Subject: Hand drill for joiners, boatbuilders and schools

We supply hand tools to joiners, boatbuilders and school workshops. They keep asking for a good hand-cranked drill for small holes in wood and thin metal, for places where there is no power or a power drill is too coarse. One hand holds the drill and pushes it in line with the bit, and the other turns a crank. We expect to sell 8,000 a year. To reach our shelf price, it should leave your works at 25 euros or less.

It must lie in a 320 mm tool tray and weigh no more than 800 g. It has to hold round shanks from 1 mm to 1/4 inch (6.35 mm), and bits are changed without a key. A few spare bits, up to 70 mm long, should travel in the tool.

The bit should turn at least 3.5 times for each turn of the crank. With 60 N on the crank we want at least 0.8 N m at the bit.

Much of the work is in corners, where the crank can't make a full turn. So the user must be able to choose, with a thumb and no more than 20 N, between: direct drive both ways; drive clockwise only; drive anticlockwise only; clockwise drive whichever way the crank moves; and a locked spindle for changing bits.

In ordinary work people put about 30 N on the crank, all day. When a bit jams it can be 60 N. They push with up to 150 N, and lean sideways on the handle with 60 N. Someone will also take a spanner to a stuck chuck, at up to 6 N m. None of this should bend or break anything.

The drills live among chips and dust, often in damp sheds. The owner will oil them now and then.

# The design

**From the hand to the bit**

60 N at a crank radius of 70 mm is 4.2 N m at the wheel. Geared 4:1, that is 1.05 N m at the spindle, so the drive may lose 24% before it falls below 0.8 N m. The spanner's 6 N m on a locked spindle is nearly six times as much, and it sizes the ratchet and the spindle's pin.

**Two pinions on one wheel**

1. *A bevel wheel drives two pinions that are loose on the spindle.* A single pinion with a ratchet in the crank's hub is simpler, but the bit would stand still on the return stroke. Parallel gears would need an extra idler to reverse the drive. A bevel wheel turns the pinions on opposite sides of its axis in opposite directions, so one of them always turns clockwise. Teeth: 56 and 14.

2. *Module 1.4, wheel 80 mm.* The ratchet lies between the pinions, and its end washers reach 21.1 mm from the wheel's axis. At module 1, teeth of the same width would begin at about 21 mm and leave no clearance. At module 2 the wheel grows to about 114 mm and the drill by 34 mm, to 317 mm of the 320 allowed. At 5 mm mean thickness the iron wheel would go from about 180 g to 370 g, which puts the 800 g at risk.

**Five settings from one sliding plate**

3. *One H-shaped pawl serves both hubs.* A separate selector for each pinion would need two thumb movements for some changes. The pawl has an arm on each side of each hub, and notches let the teeth pass in the settings where that arm must idle. Four steps of 2.25 mm give five settings in 9 mm of travel. The pawl is 28.75 mm long, so with its travel it needs 37.75 mm; the carrier that guides it is 38 mm long.

4. *Ten ratchet teeth on each hub.* The pick-up is at most 36 degrees of pinion, or 9 degrees of crank. In lock the two hubs share the spanner's 6 N m, so a tooth carries 3000/4.6 = 650 N, or about 255 MPa of shear on its 1.5 x 1.7 mm foot. The arms' faces lean 22 degrees, so the load draws them down into the gap, onto the 8.5 mm root.

5. *One spring loads both pawl and detent.* It presses the pawl inward and a thin cover plate outward, whose ridge drops into vee grooves in the casing. Its rate is 1.86 N/mm. Compressed by 2.6 mm it gives 4.8 N, and about 5.9 N as the ridge climbs out. On 28 degree flanks, with friction, the thumb needs about 5 N.

6. *A 2.5 mm spring pin joins carrier and spindle.* At 6 N m each end takes 6000/5.97 = 1.0 kN. The total of 2.0 kN compares with a rating of 4.38 kN.

**A frame open for assembly**

7. *The frame is die-cast in the zinc alloy ZA-27: an open loop with a bearing at each end and a bridge for the axle.* A frame milled from solid would need an 82 x 26.6 mm window cut out of every piece. The 25 euro aim rules that out at 8,000 a year, and the casting brings window, bosses and bridge in one shot. The complete ratchet is lowered in from above. The shifter's stud turns with the spindle, sweeps a radius of 11.9 mm and passes the bridge by 1.1 mm, or by 0.2 mm if a slipping tooth lifts the pawl by its full 0.9 mm; the cast bridge's tolerance must allow for that. Common die-casting zinc yields at 220 MPa and has a fatigue strength of about 48 MPa. The spanner would bring about 290 MPa to an edge of the rails, and all-day cranking about 55 MPa to the frame. ZA-27 has about 370 and 145 MPa, so the rails can stay slim. It is less tough, so a fall onto a workshop floor is to be tested.

8. *The wheel turns on a clamped steel bush.* The M5 screw, at 3 N m, gives about 3/(0.2 x 0.005) = 3 kN. On the 14 x 8 mm shim this keeps the joint shut up to 3000 x (7² + 4²)/(4 x 7) = 7 N m; 60 N pushed along the knob makes 4.2 N m. The spanner brings more: in lock both pinions push the wheel the same way, with 6000/9.1 = 660 N about 10 mm from the shim, or 6.7 N m. That is too close, so a higher preload or a wider flange and shim must be worked out before release. The bush's journal is 0.12 mm longer than the hub, so clamping can't bind the wheel.

9. *Feed bypasses the rails.* The spindle's 2.5 mm end bears on a hard thrust plate: 150 N/4.9 mm² = 31 MPa. The handle's sleeve stands directly behind the plate, so its press fit only holds it while the handle is off.

**Keyless grip from 1 mm to 1/4 inch**

10. *Three jaws in a cone.* Common collets close by 1 mm or less each, so this range would need a boxful. Screwing the chuck onto the spindle drives a pusher against the jaws, and clockwise drilling torque tightens it further. With a 22 degree cone, 7.3 mm of travel opens the jaws from 0.6 to 6.5 mm. A 15 degree cone would take 11 mm.

**A handle that holds bits**

11. *The hollow beech handle comes off at its front.* A cap at the rear would save the union nut, but it would sit in the palm that pushes with 150 N. An M18 x 1 nut draws the sleeve's flange against the frame, and four tapered dogs centre it without play. The bore is 13 mm wide and 78 mm deep.

**How each piece is made**

- Frame: die-cast in ZA-27 on a cold-chamber machine, with 2 degrees of draft, parted on the spindle's plane; machined, bearings reamed, painted.
- Wheel: sand-cast iron with a web of about 4 mm; turned, teeth milled, painted.
- Pinions (16MnCr5), pawl and jaws (42CrMo4): metal injection moulded and hardened. The pinions' teeth draw toward the small end, so the hub has no flange. One pinion mould serves both places.
- Spindle: 42CrMo4, turned, tip hardened, ground.
- Thrust plate: 100Cr6, hardened and ground. Pusher: 16MnCr5, likewise.
- Carrier, chuck shell, chuck base, nut, sleeve, axle, bush, knob collar: turned from free-cutting steel; flats, dogs and slideway milled.
- Casing: S235, turned and milled.
- Crank: stamped from 3 mm S355; hole edges at least 1.5 thicknesses from the strip's edge.
- Cover plate and end washers: DC01 strip. Ferrule: deep-drawn brass.
- Knob pin: cold-headed. Handle and knob: turned beech.
- Springs: coiled.

Bought: button-head screws M4 x 12 and M5 x 12, a thick M5 washer, an 8 x 14 mm shim, spring pins 2.5 x 16 and 3 x 5.

**Order of assembly**

1. Press the axle into the frame.
2. Put cover plate, spring and pawl into the casing, slide in the carrier and stake the casing's tab.
3. Add end washers and pinions, and lower the group into the frame.
4. Press in the thrust plate and feed the spindle in from the front. Turn the cross holes toward the window and press in the pin. It can't go in sooner, because the spindle must first pass through the carrier.
5. Rivet knob, collar and pin to the crank.
6. Fit shim, bush, wheel, crank and screws; pick the shim for 0.05 to 0.15 mm of backlash.
7. Assemble the chuck and screw it on.
8. Join sleeve, nut, ferrule and handle, drill and pin all but the nut, and screw the handle on.
9. Oil, and try all five settings.

**Check against the brief**

- Length 320 mm: met, 283 mm with the jaws wide open.
- Mass 800 g: met, between 600 and 700 g.
- 3.5 turns: met, 4.
- 0.8 N m at the bit: 1.05 N m before friction; to be tested.
- Shanks 1 to 6.35 mm, no key: met, 0.6 to 6.5 mm.
- Bits of 70 mm: met, 78 mm of bore.
- Five settings: provided; to be tested under load. When driving anticlockwise, only thread friction keeps the chuck from unscrewing. That stays open: its hold must be worked out against the torque at the bit, or the chuck needs a lock.
- Thumb force 20 N: about 5 N at the detent; riding over a ratchet tooth takes more and is to be tested. The detent is light, so accidental shifting is to be tested.
- 30 N all day: met by calculation for the frame; crank, spindle and teeth are still to be worked out. By proportion from the peak at 60 N below, the frame reaches about 55 MPa, against a fatigue strength of about 145 MPa. That holds even if the stress fully reverses, as it may, because the push goes round with the crank. Pores in the casting can lower this strength, so the drill is to be run at 30 N on test.
- 60 N on the crank, and sideways on the handle: no yielding expected in the frame; the bending of the spindle's 6 mm journal has yet to be calculated. Frame peaks of about 110 and 68 MPa lie below the fatigue strength of about 145 MPa, but the first leaves little for pores in the casting, so these are occasional loads only.
- 150 N push: met at the thrust plate, 31 MPa on steels that yield at several hundred; the whole drill is to be tested.
- 6 N m spanner: met by estimate for the frame, still open for the axle's joint (point 8). I estimate 290 MPa at an edge of the rails, against a yield of about 370; the true peak could be 27% higher before that edge yields. The frame and the handle's pinned joint are to be tested at this torque.
- Chips and damp: to be tested. Washers and cover plate shield the ratchet, but nothing is sealed, and blackened parts rely on oil. Oil holes reach the spindle's bearings, the pinions and the wheel.
- 25 euros: not costed; pieces, tooling and assembly must be, at 8,000 a year, before release. The cast frame, the shared pinion and the moulded small parts serve it; ZA-27 is slower to cast than common zinc, which works against it.

One more trade-off: the running clearances add up to about 0.5 mm of lost motion at the wheel's teeth, which the user will feel on reversing; in direct drive the ratchet's own play adds about 8 degrees of pinion.

design.py (build123d, millimetres) builds the pieces and their assembly, and ends with product, the parts list, where each made piece names the folder of its shop programs. Its other words: bodies: what moves as one, the first standing still; joins: how the copies of a body hold; joints: a tree, each at 0 in the pose drawn; after: joints that move first; holds_by: the pair that keeps a setting, or hand, or load; flexible: thin and springy; stops: copies that meet at the end of a range; couples: gears, screws, belts and cables; followers: pushed along until they touch; springs: their two ends; order: each copy with the way it comes from, and how far; show: about six seconds of the product at work; stands: false if it is held, hung or bolted down; comes_out: pulls right out; yearly: how many are made in a year; spec: the ratings, loads, sizes and flows of such a product; turn: leaves its place by turning. Part 1 of 2:

FILE: design.py
"""Ratchet hand drill: a crank and bevel wheel, two pinions, a five-way ratchet, a three-jaw chuck and a hollow handle.

The axes of spindle (x, toward the handle) and wheel (z, away from the crank) cross at the drill's origin.
Round pieces are outlines of (diameter, z) or (diameter, z, corner radius) about their own z.
"""
from math import acos, atan, atan2, cos, degrees, hypot, pi, radians, sin, sqrt, tan

from build123d import *


# Bevel gears, with round roots; the backlash holds with the wheel pushed in against its flange
MODULE, WHEEL_TEETH, PINION_TEETH = 1.4, 56, 14
FLANK, BACKLASH, WHEEL_ADDENDUM, PINION_ADDENDUM = 30, 0.1, MODULE, 0.85 * MODULE
WHEEL_PITCH_R, PINION_PITCH_R = MODULE * WHEEL_TEETH / 2, MODULE * PINION_TEETH / 2
CONE, CONE_LENGTH = atan(PINION_TEETH / WHEEL_TEETH), hypot(WHEEL_PITCH_R, PINION_PITCH_R)
WHEEL_D, TEETH_INNER_D, ROOT_R = 80, 65, 0.5
TIP_SLOPE = tan(CONE - atan(WHEEL_ADDENDUM / CONE_LENGTH))
GAP_SLOPE = CONE + atan((pi * MODULE / 4 + BACKLASH / 2) / tan(radians(FLANK)) / CONE_LENGTH)  # where a gap's flanks would meet

# Frame
FRAME_L, FRAME_W, FRAME_TOP, FRAME_R = 89, 32, 5, 6.5
WINDOW_L, WINDOW_W, WINDOW_R, DRAFT = 82, 26.6, 5.5, 2
RAIL_DEPTH, WALL_DEPTH = 6.2, 9.5  # the rails reach down to the wheel's teeth, the end walls past its rim
PAD_X, PAD_Y, PAD_D, PAD_H = 37.3, 13.2, 3.6, FRAME_TOP + 0.2
BRIDGE_L, NOSE_X = 21, -50
BRIDGE_FOOT, BRIDGE_BLEND, BRIDGE_FLARE = WINDOW_W / 2 - 0.5, 2.5, 15  # the bridge's ends blend into the rails and run out under them
BRIDGE_IN, BRIDGE_OUT, TAIL_X, BEARING_D, RUNNING = 13, 17.5, 54, 6, 0.03
OIL_X, OIL_D, OIL_CUP_D = 43.2, 2, 3
TAIL_THREAD, TAIL_PITCH, TAIL_ROOT_D, TAIL_ROOT_X = 18, 1, 16.5, 47  # M18 x 1
THRUST_D, THRUST_T = 12, 3
DOGS, DOG_W, DOG_L, DOG_FLANK, DOG_BORE = 4, 3.6, 1.5, 30, THRUST_D + 0.4  # tapered dogs centre the sleeve and hold it without play
AXLE_D, AXLE_BOSS_D, AXLE_BOSS_Z = 8, 16.5, -19
AXLE_HEAD_D, AXLE_SEAT_D, AXLE_HEAD_Z = 13, 13.5, -14.8
AXLE_SCREW, CRANK_SCREW, SCREW_L, AXLE_WASHER_T = 5, 4, 12, 2
nose_boss = [(11.5, NOSE_X, 1), (12.5, -47, 2), (15.5, -FRAME_L / 2 - 0.5, 1), (15.5, 2 - WINDOW_L / 2)]
wheel_room = [(TEETH_INNER_D, -RAIL_DEPTH), (WHEEL_D + 1.6, 0.7 - WHEEL_D / 2 * TIP_SLOPE, 0.8), (WHEEL_D + 2.2, -WALL_DEPTH - 1)]
oil_holes = [(-OIL_X, 0, nose_boss[-1][0] / 2), (OIL_X, 0, TAIL_ROOT_D / 2)]
tail_boss = [(TAIL_ROOT_D, WINDOW_L / 2 - 2), (TAIL_ROOT_D, TAIL_ROOT_X), (TAIL_THREAD, TAIL_ROOT_X + 0.8), (TAIL_THREAD, TAIL_X - 0.7), (TAIL_THREAD - 1.4, TAIL_X)]

# Wheel, crank and knob. The axle screw clamps bush, shim and the frame's boss against the axle's head
END_PLAY = 0.1
SHIM_D, SHIM_T = 14, 0.5  # picked in steps of 0.1 to set the backlash
BUSH_D, BUSH_FLANGE_D, BUSH_FLANGE_T, HUB_PLAY = 12, 15, 1.5, 0.12
HUB_D, HUB_L, HUB_FACE_D, HUB_SEAT_D, HUB_CHAMFER = 18, 14, 20, 24, 0.5
BUSH_TOP = AXLE_BOSS_Z - SHIM_T
HUB_TOP = BUSH_TOP - BUSH_FLANGE_T
HUB_END = HUB_TOP - HUB_L
BUSH_END = HUB_END - HUB_PLAY
AXLE_END_Z, AXLE_TAP_L, WHEEL_OIL_Z = HUB_END + 1, 13, HUB_END + 3.5
CRANK_Z, CRANK_R, CRANK_W, CRANK_T, CRANK_SCREW_R = -25, 70, 14, 3, 28
CRANK_EYE_D, CRANK_BLEND, CRANK_BOSS_D, CRANK_BOSS_H, BOSS_BLEND = 28, 8, 10, 7.5, 1.5
CRANK_ANGLE = 19 * 360 / WHEEL_TEETH
wheel_face = [(HUB_FACE_D, HUB_TOP), (TEETH_INNER_D - 3, -14, 2), (TEETH_INNER_D, -TEETH_INNER_D / 2 * TIP_SLOPE), (WHEEL_D, -WHEEL_D / 2 * TIP_SLOPE)]
wheel_back = [(WHEEL_D - 3.5, -14), (WHEEL_D - 8, -14.5), (WHEEL_D - 8, -17.5), (HUB_SEAT_D + 0.2, CRANK_Z + 0.5), (HUB_SEAT_D, CRANK_Z), (HUB_D, CRANK_Z), (HUB_D, HUB_END + 0.5), (HUB_D - 1, HUB_END)]
wheel_bore = [(BUSH_D, HUB_END), (BUSH_D, HUB_TOP - HUB_CHAMFER), (BUSH_D + 2 * HUB_CHAMFER, HUB_TOP)]
KNOB_D, KNOB_L, COLLAR_D, COLLAR_L, RIVET_D, RIVET_H = 26, 23, 12.5, 9, 6.5, 1.6
KNOB_BORE, KNOB_RECESS_D, KNOB_RECESS, KNOB_PLAY = 7.5, 11, 3, 0.3
PIN_D, PIN_HEAD_D, PIN_HEAD_T, PIN_HOLE, PIN_BLEND = 7, 10, 2, 5, 0.4  # the rivet clamps the collar between the pin's shoulder and the crank
PIN_HEAD_Z = COLLAR_L + KNOB_L - KNOB_RECESS + 2 * KNOB_PLAY
crank_holes = [(0, HUB_D + 0.15), (CRANK_SCREW_R, CRANK_SCREW + 0.3), (CRANK_R, PIN_HOLE)]
knob_outside = [(COLLAR_D, 0), (KNOB_D, 4.5, 12), (KNOB_D, KNOB_L - 4.5, 12), (KNOB_RECESS_D + 2, KNOB_L)]
knob_inside = [(KNOB_BORE, 0), (KNOB_BORE, KNOB_L - KNOB_RECESS), (KNOB_RECESS_D, KNOB_L - KNOB_RECESS), (KNOB_RECESS_D, KNOB_L)]
collar_outside = [(COLLAR_D - 0.6, 0), (COLLAR_D, 0.3), (COLLAR_D, COLLAR_L - 0.3), (COLLAR_D - 0.6, COLLAR_L)]
collar_inside = [(PIN_HOLE, 0), (PIN_HOLE, COLLAR_L - PIN_BLEND), (PIN_HOLE + 2 * PIN_BLEND, COLLAR_L)]
pin_shank = [(PIN_HOLE - 0.1, COLLAR_L, PIN_BLEND), (PIN_D, COLLAR_L), (PIN_D, PIN_HEAD_Z), (PIN_HEAD_D, PIN_HEAD_Z), (PIN_HEAD_D, PIN_HEAD_Z + PIN_HEAD_T, 1), (0, PIN_HEAD_Z + PIN_HEAD_T)]
axle_outside = [(AXLE_D - 0.8, AXLE_END_Z), (AXLE_D - RUNNING, AXLE_END_Z + 0.4), (AXLE_D - RUNNING, AXLE_BOSS_Z), (AXLE_D + 0.05, AXLE_BOSS_Z + 0.3), (AXLE_D + 0.05, AXLE_HEAD_Z),
                (AXLE_HEAD_D, AXLE_HEAD_Z), (AXLE_HEAD_D, -BRIDGE_IN - 0.3), (AXLE_HEAD_D - 0.6, -BRIDGE_IN)]  # a knurl on its seat keeps it from turning
bush_outside = [(BUSH_D - 0.6, BUSH_END), (BUSH_D - RUNNING, BUSH_END + 0.3), (BUSH_D - RUNNING, HUB_TOP), (BUSH_FLANGE_D, HUB_TOP), (BUSH_FLANGE_D, BUSH_TOP)]

# Ratchet
CASING_D, CASING_BORE, CASING_L, WASHER_D, WASHER_T = 18, 15.9, 38, 17.5, 2
TAB_L, TAB_W, TAB_GAP, TAB_ANGLE, TAB_BEND = 11.5, 2.2, 0.15, 140, 14  # the lanced tab, round from the stud
PINION_HUB_D, PINION_FRONT, PINION_BACK, PINION_BOSS_D = 10.4, 33, WINDOW_L / 2 - END_PLAY, 13
HUB_OIL_Z, HUB_OIL_ANGLE = 28, 210
RATCHET_TEETH, RATCHET_D, RATCHET_ROOT_D, RATCHET_TOOTH, RATCHET_W, RATCHET_X = 10, 9.8, 8.5, 1.5, 1.7, 8.75  # the root of a gap bears the arm that is drawn into it
RECESS_D, RECESS_X, WAY_W, WAY_Z = 10, RATCHET_X - RATCHET_W / 2 - 0.15, 10.2, 3.6
CROSS_PIN_D, CROSS_PIN_L, ACCESS_D = 2.5, 16, 3.5  # pressed in through the frame's window, and out through the hollow axle
STEP, MODES = 2.25, ["plain", "left", "right", "double", "lock"]
ARMS = {(-1, 1): ["plain", "right", "double", "lock"], (-1, -1): ["plain", "left", "lock"], (1, 1): ["double", "lock"], (1, -1): ["lock"]}  # (hub, way it drives): modes in which that arm catches
PAWL_W, PAWL_T, ARM_NARROW, RAMP, RELIEF = 10, 1.4, 3.8, 1, 0.25
CATCH = radians(22)  # a tooth leans so far when it drives; the arm's face leans alike, lies flat on the flank and is drawn down
DIP_X, DIP_W, DIP = -1, 3, 0.5  # the way is sunk under the front arm that idles in "double": the pawl tips about the arm that drives, and doesn't roll
dips = [(DIP_X, (DIP_W - WAY_W) / 2), (-RATCHET_X, (WAY_W - DIP_W) / 2)]  # and under the tip of the arm that drives, which would else bear on the floor and bend that arm at each tooth
LEAD_Z, LEAD_ANGLE, NECK_D = WAY_Z - 1.2, 30, 7.7  # a ramp on the carrier's rear end lifts the pawl as it goes into the casing
STUD_D, STUD_TOP, STUD_GRIP, SEAT_D, SEAT_Z = 3.5, 11.8, 0.3, 4.7, 4.1
COVER_L, COVER_W, COVER_T, COVER_HOLE, NOTCH_W, NOTCH_L = 24, 7.2, 0.35, STUD_D + 0.2, 1.5, 5.6
DETENT_DEPTH = 0.6  # five vee grooves in the casing's bore, which meet in points
PAWL_SPRING = {"wire": 0.4, "outer": 4.5, "active_coils": 2, "free_length": 5.8, "fitted_length": 3.2}
CARRIER_D, SLOT_W, TAB_SEAT_L, TAB_SEAT_W, TAB_SEAT_Z = CASING_BORE - 0.05, STUD_D + 0.6, TAB_L - 1.5, 2.5, CASING_BORE / 2 - 0.7
TRAVEL = STEP * (len(MODES) - 1)
PAWL_BAR = 2 * RATCHET_X - TRAVEL - STEP - 2 * RELIEF  # the bar of the H stays between the hubs
SHOULDER_X = CASING_L / 2 + WASHER_T + 2 * END_PLAY
ARM_WIDE = RATCHET_TOOTH / 2 / cos(CATCH) + WAY_Z * tan(CATCH)
SLOT_L, COVER_R, DETENT_SLOPE = TRAVEL + STUD_D + 0.1, CASING_BORE / 2 - 0.05, 2 * DETENT_DEPTH / STEP
carrier_outside = [(CARRIER_D - 1, -CASING_L / 2), (CARRIER_D, 0.5 - CASING_L / 2), (CARRIER_D, CASING_L / 2 - 0.5), (CARRIER_D - 1, CASING_L / 2)]
detent_grooves = [(CASING_BORE + 2 * DETENT_DEPTH * (k % 2), (k - len(MODES)) * STEP / 2) for k in range(2 * len(MODES) + 1)]

# Chuck and spindle
KNURL_PITCH, KNURL_DEPTH = 1, 0.25  # diamond knurl DIN 82 RGE 1, on the shell and the handle nut
CHUCK_X, CHUCK_D, CHUCK_TURN, SHELL_L, SHELL_NOSE_L = -105, 24.5, 22, 35.5, 12.5
SPINDLE_THREAD, SPINDLE_PITCH = 7.94, 25.4 / 24  # 5/16-24 UNF
SHELL_THREAD, SHELL_PITCH, SPIGOT_L = 22, 1, 9  # M22 x 1
MOUTH_D, MOUTH_L, JAW_CONE = 8, 0.5, 22
BASE_L, BASE_FLANGE_T, BASE_BOSS_D, FLATS, FLATS_L = 24.5, 5, 14.2, 11, 7.5  # for an 11 mm spanner
JAW_L, JAW_TIP_D, JAW_D, JAW_LAND, CAPACITY = 14.5, 3.6, 13.4, 0.3, 6.5  # for round shanks to 1/4 inch
SOCKET_D, SOCKET_DEPTH, SOCKET_R, SOCKET_Z = 2.3, 3, 3.6, 11.8
PUSHER_FACE_D, PUSHER_D, PUSHER_LAND, PUSHER_POINT = 13.6, SHELL_THREAD - SHELL_PITCH - 0.3, 2.2, 1
TAPER = tan(radians(JAW_CONE))
CLOSING = 3  # the chuck's travel from here until the jaws meet
OPENING = (CAPACITY / 2 - JAW_LAND) / TAPER - CLOSING
JAW_OUT = CLOSING * TAPER
JAW_X = CHUCK_X + MOUTH_L - (MOUTH_D - JAW_TIP_D) / 2 / TAPER + CLOSING
JAW_SPRING = {"wire": 0.25, "outer": 2.1, "active_coils": 16, "free_length": 13.2, "fitted_length": 2 * SOCKET_DEPTH + sqrt(3) * JAW_OUT}
BASE_X = CHUCK_X + SHELL_L - SPIGOT_L
PUSHER_T = BASE_X - OPENING - JAW_X - JAW_L  # it rests on the base when the jaws are wide open
SPINDLE_TIP, SPINDLE_SHOULDER, SPINDLE_END, SPINDLE_D = JAW_X + JAW_L + PUSHER_T + PUSHER_POINT, NOSE_X - 0.3, TAIL_X - THRUST_T, BEARING_D - RUNNING
shell_outside = [(11.6, 0, 0.8), (18.4, 5.6, 25), (CHUCK_D, SHELL_NOSE_L), (CHUCK_D, SHELL_L - 0.5), (CHUCK_D - 1, SHELL_L)]
SHELL_KNURL, SHELL_THREAD_L = (SHELL_NOSE_L, SHELL_L - 0.5), SPIGOT_L + 1.5
shell_inside = [(MOUTH_D, 0), (MOUTH_D, MOUTH_L), (SHELL_THREAD - SHELL_PITCH, MOUTH_L + (SHELL_THREAD - SHELL_PITCH - MOUTH_D) / 2 / TAPER), (SHELL_THREAD - SHELL_PITCH, SHELL_L)]
base_outside = [(SHELL_THREAD - 1.4, 0), (SHELL_THREAD, 0.7), (SHELL_THREAD, SPIGOT_L - 2), (SHELL_THREAD - 1.6, SPIGOT_L - 2), (SHELL_THREAD - 1.6, SPIGOT_L), (CHUCK_D - 1, SPIGOT_L), (CHUCK_D, SPIGOT_L + 0.5),
                (CHUCK_D, SPIGOT_L + 1.5), (CHUCK_D - 1, SPIGOT_L + 2), (CHUCK_D - 1, SPIGOT_L + BASE_FLANGE_T, 0.6), (BASE_BOSS_D, SPIGOT_L + BASE_FLANGE_T, 1.5), (BASE_BOSS_D, BASE_L - 0.7), (BASE_BOSS_D - 1.4, BASE_L)]
jaw_outside = [(JAW_TIP_D, 0), (JAW_D, (JAW_D - JAW_TIP_D) / 2 / TAPER), (JAW_D, JAW_L)]
pusher_outside = [(PUSHER_FACE_D, 0), (PUSHER_D, PUSHER_T - PUSHER_LAND), (PUSHER_D, PUSHER_T - 0.3), (PUSHER_D - 0.6, PUSHER_T), (6, PUSHER_T), (4, PUSHER_T + PUSHER_POINT)]
spindle_outside = [(SPINDLE_THREAD - 1.5, SPINDLE_TIP), (SPINDLE_THREAD, SPINDLE_TIP + 0.8), (SPINDLE_THREAD, SPINDLE_SHOULDER - 0.5), (SPINDLE_THREAD - 1, SPINDLE_SHOULDER), (SPINDLE_D, SPINDLE_SHOULDER),
                   (SPINDLE_D, SPINDLE_END - 0.8), (2.5, SPINDLE_END)]

# Handle
NUT_X, NUT_D, NUT_L, NUT_NECK_D = 46, 20.5, 14.3, 16.4
NUT_KNURL, NUT_THREAD_L = (0.5, 10), TAIL_X - NUT_X + 1
SLEEVE_D = 15.2
SLEEVE_SEAT_D = 14.5  # the ferrule's neck sits on it, against the shoulder
SLEEVE_FLANGE_D, SLEEVE_FLANGE_T = 16.6, 2  # the nut draws it against the frame
SLEEVE_BORE, SLEEVE_TAIL_L, HANDLE_BORE, HANDLE_DEPTH = 10, 18, 13, 78
FERRULE_X, FERRULE_L, FERRULE_D, FERRULE_T, FERRULE_STEP = 64.5, 29, 20.3, 0.6, (6.5, 10.5)
HANDLE_X, HANDLE_L, TENON_L = 77, 96.5, 18
HANDLE_PIN_D, HANDLE_PIN_L, HANDLE_PIN_X, HANDLE_PIN_ANGLE = 3, 5, HANDLE_X + 11, 45  # two pins through ferrule, tenon and sleeve, clear of the bits
FERRULE_NECK_D, TENON_D = SLEEVE_SEAT_D + 0.1 + 2 * FERRULE_T, FERRULE_D - 2 * FERRULE_T + 0.1
NUT_LIP = TAIL_X + SLEEVE_FLANGE_T - NUT_X
nut_outside = [(NUT_D - 1, 0), (NUT_D, NUT_KNURL[0]), (NUT_D, NUT_KNURL[1]), (NUT_NECK_D, NUT_L)]
nut_inside = [(TAIL_THREAD - TAIL_PITCH, 0), (TAIL_THREAD - TAIL_PITCH, NUT_LIP), (SLEEVE_D + 0.2, NUT_LIP), (SLEEVE_D + 0.2, NUT_L)]
SLEEVE_SHOULDER, SLEEVE_L = FERRULE_X - END_PLAY - TAIL_X, HANDLE_X - TAIL_X + SLEEVE_TAIL_L
sleeve_outside = [(SLEEVE_FLANGE_D, 0), (SLEEVE_FLANGE_D, SLEEVE_FLANGE_T), (SLEEVE_D, SLEEVE_FLANGE_T), (SLEEVE_D, SLEEVE_SHOULDER), (SLEEVE_SEAT_D, SLEEVE_SHOULDER),
                  (SLEEVE_SEAT_D, HANDLE_X - TAIL_X), (HANDLE_BORE + 0.1, HANDLE_X - TAIL_X), (HANDLE_BORE + 0.1, SLEEVE_L - 1.5), (HANDLE_BORE - 0.3, SLEEVE_L)]  # its tail is knurled into the wood
sleeve_inside = [(SLEEVE_BORE, 0), (SLEEVE_BORE, SLEEVE_L - 2.5), (HANDLE_BORE - 0.7, SLEEVE_L)]  # a funnel lets the bits out
handle_outside = [(TENON_D - 1, 0), (TENON_D, 1), (TENON_D, TENON_L), (24.6, TENON_L, 1.8), (27.2, 50, 110), (38.4, 75.5, 33), (28, HANDLE_L, 16), (0, HANDLE_L)]

UP, DOWN = (Align.CENTER, Align.CENTER, Align.MIN), (Align.CENTER, Align.CENTER, Align.MAX)


def section(points, plane=Plane.XZ):
    """The half section of a round piece."""
    with BuildSketch(plane) as half:
        Polygon(*[(p[0] / 2, p[1]) for p in points], align=None)
        for d, z, radius in (p for p in points if len(p) == 3):
            fillet(half.vertices().sort_by_distance((d / 2, z, 0))[0], radius)
    return half.sketch


def solid(outside):
    """An outline, closed along the axis."""
    return [(0, outside[0][1]), *outside] + [(0, outside[-1][1])] * (outside[-1][0] > 0)


def drilled(d, mouth, depth):
    """A blind hole with the drill's point; it runs toward -z if depth is negative."""
    return [(0, mouth), (d, mouth), (d, mouth + depth), (0, mouth + depth * (1 + 0.3 * d / abs(depth)))]


def knurled(outside, start, end):
    """A round body whose outline is knurled from start to end: a chequer of peaks and hollows, joined by flat facets."""
    d = max(p[0] for p in outside)
    columns, rows = 2 * round(pi * d * cos(radians(30)) / KNURL_PITCH), round((end - start) / KNURL_PITCH)

    def point(i, j):
        hollow = (i + j) % 2 or j in (0, rows)
        return Vector(d / 2 - KNURL_DEPTH * hollow, 0, start + (end - start) * j / rows).rotate(Axis.Z, 360 * i / columns)

    facets = [[point(i, j + (i + j + 1) % 2), point(i + 1, j + (i + j) % 2), point(i + k, j + (i + j + k) % 2)] for i in range(columns) for j in range(rows) for k in (0, 1)]
    ends = [[point(i, j) for i in range(columns)] for j in (0, rows)]
    with BuildPart() as body:
        revolve(section(solid(outside)), Axis.Z)
        with Locations((0, 0, start)):
            Cylinder(d, end - start, align=UP, mode=Mode.SUBTRACT)
        add(Solid(Shell([Face(Wire.make_polygon(corners)) for corners in facets + ends])))
    return body.part


def dogs(length):
    """A cross of wedges below z = 0: the sleeve's dogs, and their seats in the frame."""
    tip = DOG_W / 2 - length * tan(radians(DOG_FLANK))
    with BuildPart() as wedge:
        with BuildSketch(Plane.XZ):
            Polygon((-DOG_W / 2, 0), (-tip, -length), (tip, -length), (DOG_W / 2, 0), align=None)
        extrude(amount=TAIL_THREAD / 2 + 1)
    with BuildPart() as cross, PolarLocations(0, DOGS):
        add(wedge.part)
    return cross.part

def arch(width, depth):
    """What the bridge's outer or inner face encloses, with draft at both ends."""
    with BuildPart() as room:
        with BuildSketch(Plane.YZ):
            Ellipse(width / 2, depth)
        extrude(amount=BRIDGE_L, both=True)
        with BuildSketch() as plan:
            corner, run_out = (BRIDGE_L / 2, BRIDGE_FOOT), BRIDGE_FOOT + BRIDGE_L / 2 * tan(radians(BRIDGE_FLARE))
            Polygon((0, 0), (BRIDGE_L / 2, 0), corner, (BRIDGE_L, run_out), (BRIDGE_L, FRAME_W), (0, FRAME_W), align=None)
            fillet(plan.vertices().sort_by_distance(corner)[0], BRIDGE_BLEND)
            mirror(about=Plane.YZ)
            mirror(about=Plane.XZ)
        extrude(amount=AXLE_BOSS_Z, taper=DRAFT, mode=Mode.INTERSECT)
    return room.part

def make_frame_casting():
    with BuildPart() as window:
        with BuildSketch():
            RectangleRounded(WINDOW_L, WINDOW_W, WINDOW_R)
        extrude(amount=2 * WALL_DEPTH, taper=-DRAFT, both=True)
    with BuildPart() as frame:
        for height in (FRAME_TOP, -WALL_DEPTH):
            with BuildSketch():
                RectangleRounded(FRAME_L, FRAME_W, FRAME_R)
            extrude(amount=height, taper=DRAFT)
        fillet(frame.faces().filter_by(Plane.XY).edges(), 1)
        for boss, blend in ((nose_boss, 2.5), (tail_boss, 1.5)):
            revolve(section(solid(boss), Plane.ZX), Axis.X)
            fillet(frame.edges(Select.NEW), blend)
        revolve(section(solid(wheel_room)), Axis.Z, mode=Mode.SUBTRACT)
        add(window.part, mode=Mode.SUBTRACT)
        with Locations(Plane.YZ.offset(WINDOW_L / 2), Plane.ZY.offset(WINDOW_L / 2)):  # the pinions bear on these faces
            Cylinder(PINION_BOSS_D / 2, 1, align=UP)
        with GridLocations(2 * PAD_X, 2 * PAD_Y, 2, 2):  # ejector pads
            for turn, height in ((0, PAD_H), (180, RAIL_DEPTH + 1)):
                Cone(PAD_D / 2 + 0.1, PAD_D / 2 - 0.1, height, rotation=(turn, 0, 0), align=UP)
            with Locations((0, 0, PAD_H)):
                Cone(1, 1.1, 0.5, align=DOWN, mode=Mode.SUBTRACT)
        add(arch(FRAME_W - 0.6, BRIDGE_OUT) - arch(WINDOW_W, BRIDGE_IN))  # the bridge, under the ratchet
        with Locations((0, 0, -BRIDGE_IN)):
            Cone(AXLE_BOSS_D / 2, AXLE_BOSS_D / 2 + 0.3, -BRIDGE_IN - AXLE_BOSS_Z, align=DOWN)
        fillet(frame.edges(Select.NEW), 1)
    return frame.part


def make_frame():
    with BuildPart() as frame:
        add(make_frame_casting())
        Cylinder(BEARING_D / 2, 2 * TAIL_X, rotation=(0, 90, 0), mode=Mode.SUBTRACT)
        with Locations(Plane.YZ.offset(TAIL_X)):
            Cylinder(THRUST_D / 2, THRUST_T, align=DOWN, mode=Mode.SUBTRACT)
            add(dogs(DOG_L + 0.3), mode=Mode.SUBTRACT)
        with Locations(*oil_holes):
            CounterSinkHole(OIL_D / 2, OIL_CUP_D / 2, 6, 90)
        Cylinder(AXLE_D / 2, -AXLE_BOSS_Z, align=DOWN, mode=Mode.SUBTRACT)
        Cylinder(AXLE_SEAT_D / 2, -AXLE_HEAD_Z, align=DOWN, mode=Mode.SUBTRACT)
    return frame.part


def make_axle():
    with BuildPart() as axle:
        revolve(section(solid(axle_outside)), Axis.Z)
        Hole((AXLE_SCREW - 0.8) / 2, -AXLE_END_Z)
        with Locations((0, 0, AXLE_END_Z)):
            Cylinder(AXLE_SCREW / 2, AXLE_TAP_L, align=UP, mode=Mode.SUBTRACT)
    return axle.part


def make_axle_bush():
    with BuildPart() as bush:
        revolve(section([*bush_outside, (AXLE_D, BUSH_TOP), (AXLE_D, BUSH_END)]), Axis.Z)
    return bush.part


GAP = Plane((0, 0, 0), x_dir=(0, 1, 0), z_dir=(cos(GAP_SLOPE), 0, -sin(GAP_SLOPE)))  # across a tooth gap, at the apex


def make_wheel():
    with BuildPart() as gap:
        with BuildSketch(GAP) as vee:
            Polygon((0, 0), (5 * tan(radians(FLANK)), 5), (-5 * tan(radians(FLANK)), 5), align=None)
            fillet(vee.vertices().sort_by(Axis.Y)[0], ROOT_R)
        extrude(amount=WHEEL_D / 2 + 5)
        split(bisect_by=Plane.YZ.offset(TEETH_INNER_D / 2 - 2.5))
    with BuildPart() as wheel:
        revolve(section(wheel_face + wheel_back + wheel_bore), Axis.Z)
        with Locations(Plane.ZY.shift_origin((0, 0, WHEEL_OIL_Z))):
            Cylinder(OIL_D / 2, HUB_D, align=UP, mode=Mode.SUBTRACT)
        with Locations((CRANK_SCREW_R, 0, CRANK_Z)):
            Cone(CRANK_BOSS_D / 2, CRANK_BOSS_D / 2 + 0.3, CRANK_BOSS_H, align=UP)
            fillet(wheel.edges(Select.NEW), BOSS_BLEND)
            Cylinder(CRANK_SCREW / 2, SCREW_L, align=UP, mode=Mode.SUBTRACT)
        with PolarLocations(0, WHEEL_TEETH, 180 / WHEEL_TEETH):
            add(gap.part, mode=Mode.SUBTRACT)
    return wheel.part


def make_crank():
    with BuildPart() as crank:
        with BuildSketch() as blank:
            SlotCenterPoint((CRANK_R / 2, 0), (CRANK_R, 0), CRANK_W)
            Circle(CRANK_EYE_D / 2)
            fillet(blank.vertices().filter_by_position(Axis.X, 1, CRANK_EYE_D), CRANK_BLEND)
            for x, d in crank_holes:
                with Locations((x, 0)):
                    Circle(d / 2, mode=Mode.SUBTRACT)
        extrude(amount=CRANK_T)
    return crank.part


def make_knob_pin():
    with BuildPart() as pin:
        with BuildSketch(Plane.XZ):
            with BuildLine():
                Polyline((RIVET_D / 2, -CRANK_T), (0, -CRANK_T), (0, -CRANK_T - RIVET_H))
                TangentArc((0, -CRANK_T - RIVET_H), (RIVET_D / 2, -CRANK_T), tangent=(1, 0))
            make_face()
        revolve(axis=Axis.Z)
        revolve(section(solid([(pin_shank[0][0], -CRANK_T), *pin_shank])), Axis.Z)
    return pin.part


def make_knob():
    with BuildPart() as knob:
        revolve(section(knob_outside + knob_inside[::-1]), Axis.Z)
    return knob.part


def make_knob_collar():
    with BuildPart() as collar:
        revolve(section(collar_outside + collar_inside[::-1]), Axis.Z)
    return collar.part


def pinion_outline(z):
    """The pinion's teeth across its axis, z from the apex: the involutes of its back cone, with a gap on x."""
    pitch = PINION_PITCH_R / cos(CONE)
    base, involute = pitch * cos(radians(FLANK)), lambda a: tan(a) - a

    def point(height, tooth, side):
        half = pi * MODULE / 4 / pitch + involute(radians(FLANK)) - involute(acos(min(base / (pitch + height), 1)))
        return Vector(z * tan(CONE + atan(height / CONE_LENGTH)), 0, z).rotate(Axis.Z, (tooth + 0.5) * 360 / PINION_TEETH + side * degrees(half / cos(CONE)))

    with BuildLine() as outline:
        for k in range(PINION_TEETH):
            for side in (-1, 1):
                ThreePointArc(*[point(h, k, side) for h in (-0.85 * MODULE, 0, PINION_ADDENDUM)])
            Line(point(PINION_ADDENDUM, k, -1), point(PINION_ADDENDUM, k, 1))
            ThreePointArc(point(-0.85 * MODULE, k, 1), point(-1.2 * MODULE, k + 0.5, 0), point(-0.85 * MODULE, k + 1, -1))
    return Face(outline.wire())


pinion_back = [(0, PINION_BACK), (PINION_BOSS_D, PINION_BACK), (30, PINION_BACK - 3.5)]
NECK = (RATCHET_X + RATCHET_W / 2, CASING_L / 2)  # the pawl's arms pass over it
hub_oil_hole = Rot(0, 0, HUB_OIL_ANGLE) * Pos(0, 0, HUB_OIL_Z) * Rot(0, 90, 0)
pinion_hub = [(NECK_D, NECK[0]), (NECK_D, NECK[1]), (RATCHET_D, NECK[1]), (RATCHET_D, SHOULDER_X), (PINION_HUB_D, SHOULDER_X), (PINION_HUB_D + 0.3, PINION_FRONT, 0.8), (PINION_HUB_D + 2.4, PINION_FRONT), (PINION_HUB_D + 2.4, PINION_FRONT + 1)]


def make_pinion_moulding():
    with BuildPart() as pinion:
        loft([pinion_outline(PINION_FRONT), pinion_outline(PINION_BACK)], ruled=True)
        revolve(section([*pinion_back, (30, PINION_BACK + 1), (0, PINION_BACK + 1)]), Axis.Z, mode=Mode.SUBTRACT)
        revolve(section(solid(pinion_hub)), Axis.Z)
        with BuildSketch(Plane.XY.offset(NECK[0])):
            Circle(RATCHET_ROOT_D / 2)
            with PolarLocations(RATCHET_D / 2, RATCHET_TEETH, 180 / RATCHET_TEETH):
                Rectangle(2, RATCHET_TOOTH)
            Circle(RATCHET_D / 2, mode=Mode.INTERSECT)
        extrude(amount=-RATCHET_W)
    return pinion.part


def make_pinion():
    with BuildPart() as pinion:
        add(make_pinion_moulding())
        Hole(BEARING_D / 2)
        with Locations(hub_oil_hole):
            Cylinder(OIL_D / 2, PINION_HUB_D, align=UP, mode=Mode.SUBTRACT)
    return pinion.part


def make_end_washer():
    with BuildPart() as washer:
        Cylinder(WASHER_D / 2, WASHER_T, align=UP)
        Hole(RECESS_D / 2)
    return washer.part


def make_carrier():
    """z is toward the stud, as in casing, pawl and cover plate."""
    with BuildPart() as carrier:
        revolve(section(solid(carrier_outside), Plane.ZX), Axis.X)
        Cylinder(BEARING_D / 2, CASING_L, rotation=(0, 90, 0), mode=Mode.SUBTRACT)
        with Locations(Plane.YZ.offset(RECESS_X), Plane.ZY.offset(RECESS_X)):
            Cylinder(RECESS_D / 2, CASING_L, align=UP, mode=Mode.SUBTRACT)
        with Locations((0, 0, WAY_Z)):
            Box(CASING_L, WAY_W, CASING_D, align=UP, mode=Mode.SUBTRACT)
        with BuildSketch(Plane.XY.offset(WAY_Z)), Locations(*[(x - CASING_L / 2, y) for x, y in dips]):
            SlotOverall(CASING_L, DIP_W)
        extrude(amount=-DIP, mode=Mode.SUBTRACT)
        split(bisect_by=Plane(Location((CASING_L / 2, 0, LEAD_Z), (0, LEAD_ANGLE, 0))), keep=Keep.BOTTOM)
        Cylinder(CROSS_PIN_D / 2, CASING_D, rotation=(90, 0, 0), mode=Mode.SUBTRACT)
        with BuildSketch(Plane(Rot(-TAB_ANGLE, 0, 0)).offset(TAB_SEAT_Z)):  # the tab's seat
            SlotCenterToCenter(TAB_SEAT_L, TAB_SEAT_W)
        extrude(amount=2, mode=Mode.SUBTRACT)
    return carrier.part


def make_casing_blank():
    with BuildPart() as casing:
        Cylinder(CASING_D / 2, CASING_L, rotation=(0, 90, 0))
        revolve(section(solid([(CASING_BORE, -CASING_L / 2), *detent_grooves, (CASING_BORE, CASING_L / 2)]), Plane.ZX), Axis.X, mode=Mode.SUBTRACT)
        with BuildSketch():  # the stud's slot, with a notch to mark each mode
            SlotOverall(SLOT_L, SLOT_W)
            with GridLocations(STEP, 0, len(MODES), 1):
                SlotOverall(NOTCH_L, NOTCH_W, rotation=90)
        extrude(amount=CASING_D, mode=Mode.SUBTRACT)
        Cylinder(ACCESS_D / 2, CASING_D + 1, rotation=(90, 0, 0), mode=Mode.SUBTRACT)
    return casing.part


def make_casing():
    blank, seat = make_casing_blank(), Rot(-TAB_ANGLE, 0, 0)
    tab = blank & seat * Box(TAB_L, TAB_W, CASING_D, align=UP)
    root = Axis((seat * Pos(0, -TAB_W / 2, sqrt(CASING_D**2 - TAB_W**2) / 2)).position, (1, 0, 0))
    with BuildPart() as casing:
        add(blank)
        with Locations(seat * Pos(0, TAB_GAP / 2)):
            Box(TAB_L + 2 * TAB_GAP, TAB_W + TAB_GAP, CASING_D, align=UP, mode=Mode.SUBTRACT)
        add(tab.rotate(root, -TAB_BEND))
    return casing.part


def pawl_notch(hub, way, k):
    """An arm is cut back where it must let the teeth pass in mode k; the ramps ride over a tooth in shifting."""
    free = STEP / 2 + RELIEF
    with BuildPart() as notch:
        with BuildSketch(Plane.XZ), Locations((hub * RATCHET_X + TRAVEL / 2 - k * STEP, WAY_Z)):
            Polygon((-free - RAMP, 0), (free + RAMP, 0), (free, RAMP), (free, PAWL_T), (-free, PAWL_T), (-free, RAMP), align=None)
        extrude(amount=ARM_NARROW if hub < 0 else PAWL_W, dir=(0, way, 0))
    return notch.part


def pawl_notches():
    return [pawl_notch(hub, way, k) for (hub, way), catches in ARMS.items() for k, mode in enumerate(MODES) if mode not in catches]


def make_pawl():
    top = ARM_WIDE + PAWL_T * tan(CATCH)
    with BuildPart() as pawl:
        with Locations((0, 0, WAY_Z)):
            Box(2 * RATCHET_X + TRAVEL + STEP, PAWL_W, PAWL_T, align=UP)
        for side in (1, -1):
            with BuildSketch(Plane.YZ.offset(side * PAWL_BAR / 2)):
                Polygon((-ARM_WIDE, WAY_Z), (ARM_WIDE, WAY_Z), (top, WAY_Z + PAWL_T), (-top, WAY_Z + PAWL_T), align=None)
            extrude(amount=side * CASING_L, mode=Mode.SUBTRACT)
        add(pawl_notches(), mode=Mode.SUBTRACT)
        with Locations((0, 0, SEAT_Z)):
            Cylinder(SEAT_D / 2, PAWL_T, align=UP, mode=Mode.SUBTRACT)
        revolve(section(solid([(STUD_D, SEAT_Z), (STUD_D - 0.14, STUD_TOP, 0.4)])), Axis.Z)
        with BuildSketch(Plane.XZ), Locations((0, STUD_TOP)), GridLocations(3 * STUD_GRIP, 0, 3, 1):  # grooves for the thumb
            RegularPolygon(STUD_GRIP, 4)
        extrude(amount=STUD_D, both=True, mode=Mode.SUBTRACT)
    return pawl.part


def cover_face(half_length, inside):
    """The cover plate's outer or inner face, along it: a pointed ridge that fits the casing's grooves."""
    height = CASING_BORE / 2 + DETENT_DEPTH - 0.02 - COVER_R
    radius, flank = COVER_R - COVER_T * inside, height / DETENT_SLOPE - COVER_T * tan(atan(DETENT_SLOPE) / 2) * inside
    root, crest = (1.5 * COVER_T, 0.5 * COVER_T) if inside else (0.5 * COVER_T, 1.5 * COVER_T)
    return [(2 * radius, -half_length), (2 * radius, -flank, root), (2 * (radius + flank * DETENT_SLOPE), 0, crest), (2 * radius, flank, root), (2 * radius, half_length)]


def make_cover_plate():
    with BuildPart() as cover:
        revolve(section(cover_face(COVER_L / 2, False) + cover_face(COVER_L / 2, True)[::-1], Plane.ZX).rotate(Axis.X, -90), Axis.X, 180)
        Box(COVER_L, COVER_W, CASING_D, align=UP, mode=Mode.INTERSECT)
        Cylinder(COVER_HOLE / 2, CASING_D, align=UP, mode=Mode.SUBTRACT)
    return cover.part


def make_spring(sizes):
    with BuildPart() as spring:
        Cylinder(sizes["outer"] / 2, sizes["fitted_length"], align=UP)
        Hole(sizes["outer"] / 2 - sizes["wire"])
    return spring.part


def make_pawl_spring():
    return make_spring(PAWL_SPRING)


def make_jaw_spring():
    return make_spring(JAW_SPRING)


def make_spindle():
    with BuildPart() as spindle:
        revolve(section(solid(spindle_outside)), Axis.Z)
        Cylinder(CROSS_PIN_D / 2, SPINDLE_THREAD, rotation=(90, 0, 0), mode=Mode.SUBTRACT)
    return spindle.part


thrust_outside = [(THRUST_D - 0.6, 0), (THRUST_D + 0.04, 0.5), (THRUST_D + 0.04, THRUST_T)]  # its rim is knurled into the frame


def make_thrust_plate():
    with BuildPart() as plate:
        revolve(section(solid(thrust_outside)), Axis.Z)
    return plate.part


def make_chuck_shell():
    with BuildPart() as shell:
        add(knurled(shell_outside, *SHELL_KNURL))
        revolve(section(solid(shell_inside)), Axis.Z, mode=Mode.SUBTRACT)
        with Locations((0, 0, SHELL_L)):
            Cylinder(SHELL_THREAD / 2, SHELL_THREAD_L, align=DOWN, mode=Mode.SUBTRACT)
    return shell.part

def make_chuck_base():
    with BuildPart() as base:
        revolve(section(solid(base_outside)), Axis.Z)
        Hole(SPINDLE_THREAD / 2)
        with Locations((0, 0, BASE_L)), PolarLocations(FLATS / 2 + 2, 2):
            Box(4, BASE_BOSS_D, FLATS_L, align=DOWN, mode=Mode.SUBTRACT)
    return base.part


def socket(side):
    """The mouth of a jaw spring's socket, z into the jaw."""
    return Rot(0, 0, side * 60) * Pos(SOCKET_R, 0, SOCKET_Z) * Rot(side * 90, 0, 0)


def make_jaw_moulding():
    with BuildPart() as jaw:
        revolve(section(solid(jaw_outside)).rotate(Axis.Z, -60), Axis.Z, 120)
        split(bisect_by=Plane.YZ.offset(JAW_LAND))
    return jaw.part


def make_jaw():
    with BuildPart() as jaw:
        add(make_jaw_moulding())
        for side in (1, -1):
            revolve(socket(side) * section(drilled(SOCKET_D, 0, SOCKET_DEPTH)), Axis(socket(side)), mode=Mode.SUBTRACT)
    return jaw.part


def make_pusher():
    with BuildPart() as pusher:
        revolve(section(solid(pusher_outside)), Axis.Z)
    return pusher.part


def make_handle_nut():
    with BuildPart() as nut:
        add(knurled(nut_outside, *NUT_KNURL))
        revolve(section(solid(nut_inside)), Axis.Z, mode=Mode.SUBTRACT)
        Cylinder(TAIL_THREAD / 2, NUT_THREAD_L, align=UP, mode=Mode.SUBTRACT)
    return nut.part


def handle_pin_places(x):
    """The pins' outer ends, z outward, in a piece that begins at x; the three pieces are drilled together, but each lists its own holes"""
    return [Rot(0, 0, side * HANDLE_PIN_ANGLE) * Pos(FERRULE_D / 2, 0, HANDLE_PIN_X - x) * Rot(0, 90, 0) for side in (1, -1)]


def make_sleeve():
    with BuildPart() as sleeve:
        Cylinder(SLEEVE_FLANGE_D / 2, DOG_L, align=DOWN)
        Hole(DOG_BORE / 2)
        add(dogs(DOG_L), mode=Mode.INTERSECT)
        revolve(section(sleeve_outside + sleeve_inside[::-1]), Axis.Z)
        with Locations(*handle_pin_places(TAIL_X)):
            Hole(HANDLE_PIN_D / 2, HANDLE_PIN_L + 1)
    return sleeve.part


def ferrule_wall(inside):
    """The ferrule's outer or inner face, from its neck to its rim."""
    t = FERRULE_T * inside
    shift = t * tan(atan2((FERRULE_D - FERRULE_NECK_D) / 2, FERRULE_STEP[1] - FERRULE_STEP[0]) / 2)
    return [(FERRULE_NECK_D - 2 * t, 0), (FERRULE_NECK_D - 2 * t, FERRULE_STEP[0] + shift, 4 + t), (FERRULE_D - 2 * t, FERRULE_STEP[1] + shift, 5 - t), (FERRULE_D - 2 * t, FERRULE_L)]


def make_ferrule():
    with BuildPart() as ferrule:
        revolve(section(ferrule_wall(False) + ferrule_wall(True)[::-1]), Axis.Z)
        with Locations(*handle_pin_places(FERRULE_X)):
            Hole(HANDLE_PIN_D / 2, HANDLE_PIN_L)
    return ferrule.part


def make_handle():
    with BuildPart() as handle:
        revolve(section(solid(handle_outside)), Axis.Z)
        revolve(section(drilled(HANDLE_BORE, 0, HANDLE_DEPTH)), Axis.Z, mode=Mode.SUBTRACT)  # holds the bits
        with Locations(*handle_pin_places(HANDLE_X)):
            Hole(HANDLE_PIN_D / 2, HANDLE_PIN_L)
    return handle.part


def make_screw(d, head_d, head_h, key):
    """ISO 7380 button head."""
    with BuildPart() as screw:
        revolve(section(solid([(0.77 * d, -SCREW_L), (d, 0.12 * d - SCREW_L), (d, 0), (head_d, 0), (head_d, 0.4 * head_h, 0.6 * head_h), (0.5 * head_d, head_h)])), Axis.Z)
        with BuildSketch(Plane.XY.offset(head_h)):
            RegularPolygon(key / 2, 6, major_radius=False)
        extrude(amount=-0.6 * head_h, mode=Mode.SUBTRACT)
    return screw.part


def make_axle_washer():
    """DIN 7349 M5."""
    with BuildPart() as washer:
        Cylinder(15 / 2, AXLE_WASHER_T, align=UP)
        Hole(5.3 / 2)
    return washer.part


def make_shim():
    """DIN 988."""
    with BuildPart() as shim:
        Cylinder(SHIM_D / 2, SHIM_T, align=UP)
        Hole(AXLE_D / 2 + 0.03)
    return shim.part


def make_spring_pin(d, length):
    """ISO 8752, squeezed to the size of its hole."""
    with BuildPart() as pin:
        Cylinder(d / 2, length)
        chamfer(pin.edges().filter_by(GeomType.CIRCLE), 0.25)
        Hole(0.3 * d)
        with Locations((0, -d / 2)):
            Box(0.3, d, length, mode=Mode.SUBTRACT)
    return pin.part


# Places
pose = Pos(0, 0, 34.8) * Rot(0, 6.2, 0) * Rot(34, 0, 0)
FLIP = Rot(180, 0, 0)


def on_spindle(x=0, turn=0):
    return pose * Pos(x, 0, 0) * Rot(turn, 0, 0) * Rot(0, 90, 0)


def on_crank(r, z):
    return pose * Rot(0, 0, CRANK_ANGLE) * Pos(r, 0, z)


def at(x=0, y=0, z=0, place=pose):
    return list((place * Pos(x, y, z)).position)


def way(x=0, y=0, z=0, place=pose):
    return list(Vector(at(x, y, z, place)) - place.position)


ratchet = pose * FLIP
shifter = ratchet * Pos(-TRAVEL / 2, 0, 0)
knob_foot = on_crank(CRANK_R, CRANK_Z - CRANK_T) * FLIP
jaw_places = [on_spindle(JAW_X, CHUCK_TURN + 120 * k) * Pos(JAW_OUT, 0, 0) for k in range(3)]
spring_places = [place * socket(1) * Pos(0, 0, SOCKET_DEPTH) * FLIP for place in jaw_places]

if __name__ == "__main__":
    pinion, end_washer, jaw, jaw_spring, handle_pin = make_pinion(), make_end_washer(), make_jaw(), make_jaw_spring(), make_spring_pin(HANDLE_PIN_D, HANDLE_PIN_L)
    assembly = Compound(children=[
        pose * make_frame(),  # Frame-1
        pose * make_axle(),  # Axle-1
        pose * Pos(0, 0, BUSH_TOP) * make_shim(),  # Shim-1
        pose * make_axle_bush(),  # Axle bush-1
        on_crank(0, 0) * make_wheel(),  # Wheel-1
        on_crank(0, CRANK_Z - CRANK_T) * make_crank(),  # Crank-1
        on_crank(CRANK_SCREW_R, CRANK_Z - CRANK_T) * FLIP * make_screw(CRANK_SCREW, 7.6, 2.2, 2.5),  # Crank screw-1
        on_crank(0, BUSH_END) * FLIP * make_axle_washer(),  # Axle washer-1
        on_crank(0, BUSH_END - AXLE_WASHER_T) * FLIP * make_screw(AXLE_SCREW, 9.5, 2.75, 3),  # Axle screw-1
        knob_foot * make_knob_pin(),  # Knob pin-1
        knob_foot * make_knob_collar(),  # Knob collar-1
        knob_foot * Pos(0, 0, COLLAR_L + KNOB_PLAY) * make_knob(),  # Knob-1
        on_spindle() * make_spindle(),  # Spindle-1
        on_spindle(SPINDLE_END) * make_thrust_plate(),  # Thrust plate-1
        on_spindle() * FLIP * Rot(0, 0, 180) * pinion,  # Pinion-1
        on_spindle() * pinion,  # Pinion-2
        on_spindle(-CASING_L / 2 - END_PLAY) * FLIP * end_washer,  # End washer-1
        on_spindle(CASING_L / 2 + END_PLAY) * end_washer,  # End washer-2
        ratchet * make_carrier(),  # Carrier-1
        ratchet * make_casing(),  # Casing-1
        ratchet * Rot(90, 0, 0) * make_spring_pin(CROSS_PIN_D, CROSS_PIN_L),  # Cross pin-1
        shifter * make_pawl(),  # Pawl-1
        shifter * Pos(0, 0, SEAT_Z) * make_pawl_spring(),  # Pawl spring-1
        shifter * make_cover_plate(),  # Cover plate-1
        on_spindle(CHUCK_X, CHUCK_TURN) * make_chuck_shell(),  # Chuck shell-1
        on_spindle(BASE_X, CHUCK_TURN) * make_chuck_base(),  # Chuck base-1
        *[place * jaw for place in jaw_places],  # Jaw
        *[place * jaw_spring for place in spring_places],  # Jaw spring
        on_spindle(JAW_X + JAW_L) * make_pusher(),  # Pusher-1
        on_spindle(NUT_X) * make_handle_nut(),  # Handle nut-1
        on_spindle(TAIL_X) * make_sleeve(),  # Sleeve-1
        on_spindle(FERRULE_X) * make_ferrule(),  # Ferrule-1
        on_spindle(HANDLE_X) * make_handle(),  # Handle-1
        *[on_spindle() * place * Pos(0, 0, -HANDLE_PIN_L / 2) * handle_pin for place in handle_pin_places(0)],  # Handle pin
    ])

FREE_CUTTING, CASE_STEEL = "free-cutting steel 11SMnPb30", "case-hardening steel 16MnCr5"
FORWARD, BACK, TOP, UNDER = way(x=-1), way(x=1), way(z=1), way(z=-1)
RATIO = WHEEL_TEETH / PINION_TEETH
JAWS = [1, 2, 3]


def made(name, material, finish, **more):
    return {name: {"folder": name.lower().replace(" ", "_"), "material": material, "finish": finish, **more}}


def thread(male, d, pitch, start, end, axis=(0, 0, 1)):
    return {"male": male, "d": d, "pitch": pitch, "from": list(Vector(axis) * start), "to": list(Vector(axis) * end)}


def put(*copies, side=None, travel=50):
    return {"put": list(copies)} | ({"from": side, "travel": travel} if side else {})


product = {
    "name": "Ratchet hand drill",
    "yearly": 8000,
    "stands": False,
    "pieces": {
        **made("Frame", "zinc ZA-27", "#8b9092 paint", threads=[thread(True, TAIL_THREAD, TAIL_PITCH, TAIL_ROOT_X, TAIL_X, (1, 0, 0))]),
        **made("Axle", FREE_CUTTING, "blackened steel"),
        **made("Axle bush", FREE_CUTTING, "blackened steel"),
        **made("Wheel", "cast iron", "#2b2825 paint"),
        **made("Crank", "structural steel S355", "nickel"),
        **made("Knob pin", "cold-heading steel C10C", "nickel", set=True),
        **made("Knob collar", FREE_CUTTING, "nickel"),
        **made("Knob", "beech", "#7a1626 paint"),
        **made("Spindle", "alloy steel 42CrMo4", "blackened steel", threads=[thread(True, SPINDLE_THREAD, SPINDLE_PITCH, SPINDLE_TIP, SPINDLE_SHOULDER)]),
        **made("Thrust plate", "bearing steel 100Cr6", "blackened steel"),
        **made("Pinion", CASE_STEEL, "blackened steel"),
        **made("End washer", "steel DC01", "blackened steel"),
        **made("Carrier", FREE_CUTTING, "blackened steel"),
        **made("Casing", "mild steel S235", "nickel", set=True),
        **made("Pawl", "alloy steel 42CrMo4", "blackened steel"),
        **made("Pawl spring", "spring steel", "oiled spring steel"),
        **made("Cover plate", "steel DC01", "blackened steel"),
        **made("Chuck shell", FREE_CUTTING, "nickel", threads=[thread(False, SHELL_THREAD, SHELL_PITCH, SHELL_L - SHELL_THREAD_L, SHELL_L)]),
        **made("Chuck base", FREE_CUTTING, "nickel", threads=[thread(True, SHELL_THREAD, SHELL_PITCH, 0, SPIGOT_L - 2), thread(False, SPINDLE_THREAD, SPINDLE_PITCH, 0, BASE_L)]),
        **made("Jaw", "alloy steel 42CrMo4", "blackened steel"),
        **made("Jaw spring", "spring steel", "oiled spring steel"),
        **made("Pusher", CASE_STEEL, "blackened steel"),
        **made("Handle nut", FREE_CUTTING, "nickel", threads=[thread(False, TAIL_THREAD, TAIL_PITCH, 0, NUT_THREAD_L)]),
        **made("Sleeve", FREE_CUTTING, "nickel"),
        **made("Ferrule", "brass C260", "nickel"),
        **made("Handle", "beech", "#7a1626 paint"),
        "Crank screw": {"bought": f"ISO7380 M{CRANK_SCREW}x{SCREW_L}"},  # both screws go in with medium thread locker, to 3 N m
        "Axle screw": {"bought": f"ISO7380 M{AXLE_SCREW}x{SCREW_L}"},
        "Axle washer": {"bought": "thick washer DIN 7349 M5, 5.3 x 15 x 2, zinc steel", "material": "mild steel", "finish": "zinc steel", "grams": 2.43},
        "Cross pin": {"bought": "slotted spring pin ISO 8752 2.5 x 16, heavy duty, 4.38 kN", "material": "spring steel", "finish": "oiled spring steel", "grams": 0.368, "flexible": True},
        "Handle pin": {"bought": "slotted spring pin ISO 8752 3 x 5, heavy duty, 6.32 kN", "material": "spring steel", "finish": "oiled spring steel", "grams": 0.17, "flexible": True},
        "Shim": {"bought": "shim ring 8 x 14 x 0.5, steel, DIN 988", "material": "steel strip, cold rolled", "finish": "steel", "grams": 0.4},
    },
    "bodies": {
        "frame": ["Frame-1"],
        "wheel": ["Wheel-1", "Crank-1", "Crank screw-1", "Knob pin-1", "Knob collar-1"],
        "knob": ["Knob-1"],
        "front pinion": ["Pinion-1", "End washer-1"],  # each end washer lies free on its hub and only keeps chips out
        "rear pinion": ["Pinion-2", "End washer-2"],
        "spindle": ["Spindle-1", "Carrier-1", "Casing-1", "Cross pin-1"],
        "shifter": ["Pawl spring-1"],
        "pawl": ["Pawl-1"],
        "pusher": ["Pusher-1"],
        "cover plate": ["Cover plate-1"],
        "chuck": ["Chuck shell-1", "Chuck base-1"],  # screwed together by the base's flats, to 15 N m
        "handle nut": ["Handle nut-1"],
        "handle": ["Handle-1", "Ferrule-1", "Sleeve-1", "Handle pin-1", "Handle pin-2"],
        **{f"jaw {k}": [f"Jaw-{k}", f"Jaw spring-{k}"] for k in JAWS},
    },
    "joins": [["Axle-1", "Frame-1", "press"], ["Thrust plate-1", "Frame-1", "press"], ["Knob pin-1", "Crank-1", "stake"],
              ["Casing-1", "Carrier-1", "stake"], ["Cross pin-1", "Carrier-1", "press"], ["Cross pin-1", "Spindle-1", "press"], ["Sleeve-1", "Handle-1", "press"], ["Ferrule-1", "Handle-1", "press"],
              *[[f"Handle pin-{k}", piece, "press"] for k in (1, 2) for piece in ("Sleeve-1", "Handle-1", "Ferrule-1")]],
    "joints": [
        {"name": "crank", "type": "hinge", "on": "frame", "moves": "wheel", "at": at(), "axis": TOP, "holds_by": "hand"},
        {"name": "knob", "type": "hinge", "on": "wheel", "moves": "knob", "at": at(place=knob_foot), "axis": TOP},
        *[{"name": name, "type": "hinge", "on": "frame", "moves": name, "at": at(), "axis": FORWARD} for name in ("front pinion", "rear pinion")],
        {"name": "ratchet", "type": "hinge", "on": "front pinion", "moves": "spindle", "at": at(), "axis": FORWARD, "after": {"shifter": MODES.index("right") * STEP}, "holds_by": ["Pawl-1", "Pinion-1"]},
        {"name": "shifter", "type": "slide", "on": "spindle", "moves": "shifter", "at": at(z=STUD_TOP, place=shifter), "axis": BACK, "range": [0, TRAVEL], "holds_by": ["Cover plate-1", "Casing-1"]},
        {"name": "pawl", "type": "slide", "on": "shifter", "moves": "pawl", "at": at(z=SEAT_Z, place=shifter), "axis": UNDER, "range": [0, 0.9]},  # a tooth that slips tilts it about the arm that drives
        {"name": "detent", "type": "slide", "on": "shifter", "moves": "cover plate", "at": at(z=COVER_R, place=shifter), "axis": UNDER, "range": [-0.7, 0]},
        {"name": "chuck", "type": "screw", "on": "spindle", "moves": "chuck", "at": at(CHUCK_X), "axis": BACK, "pitch": SPINDLE_PITCH, "range": [360 * (SPINDLE_TIP - BASE_X - BASE_L - 1) / SPINDLE_PITCH, 360 * CLOSING / SPINDLE_PITCH], "comes_out": True},
        {"name": "pusher", "type": "slide", "on": "chuck", "moves": "pusher", "at": at(SPINDLE_TIP), "axis": BACK, "range": [-CLOSING, OPENING]},
        *[{"name": f"jaw {k}", "type": "slide", "on": "chuck", "moves": f"jaw {k}", "at": at(JAW_D / 2, 0, SOCKET_Z, place), "axis": way(sin(radians(JAW_CONE)), 0, cos(radians(JAW_CONE)), place),
           "range": [-CLOSING / cos(radians(JAW_CONE)), OPENING / cos(radians(JAW_CONE))]} for k, place in zip(JAWS, jaw_places)],
        {"name": "handle nut", "type": "screw", "on": "frame", "moves": "handle nut", "at": at(TAIL_X), "axis": FORWARD, "pitch": TAIL_PITCH, "range": [-360 * NUT_THREAD_L / TAIL_PITCH, 0], "comes_out": True},
        {"name": "handle", "type": "slide", "on": "frame", "moves": "handle", "at": at(TAIL_X), "axis": BACK, "range": [0, NUT_THREAD_L], "comes_out": True, "holds_by": ["Handle nut-1", "Sleeve-1"]},
    ],
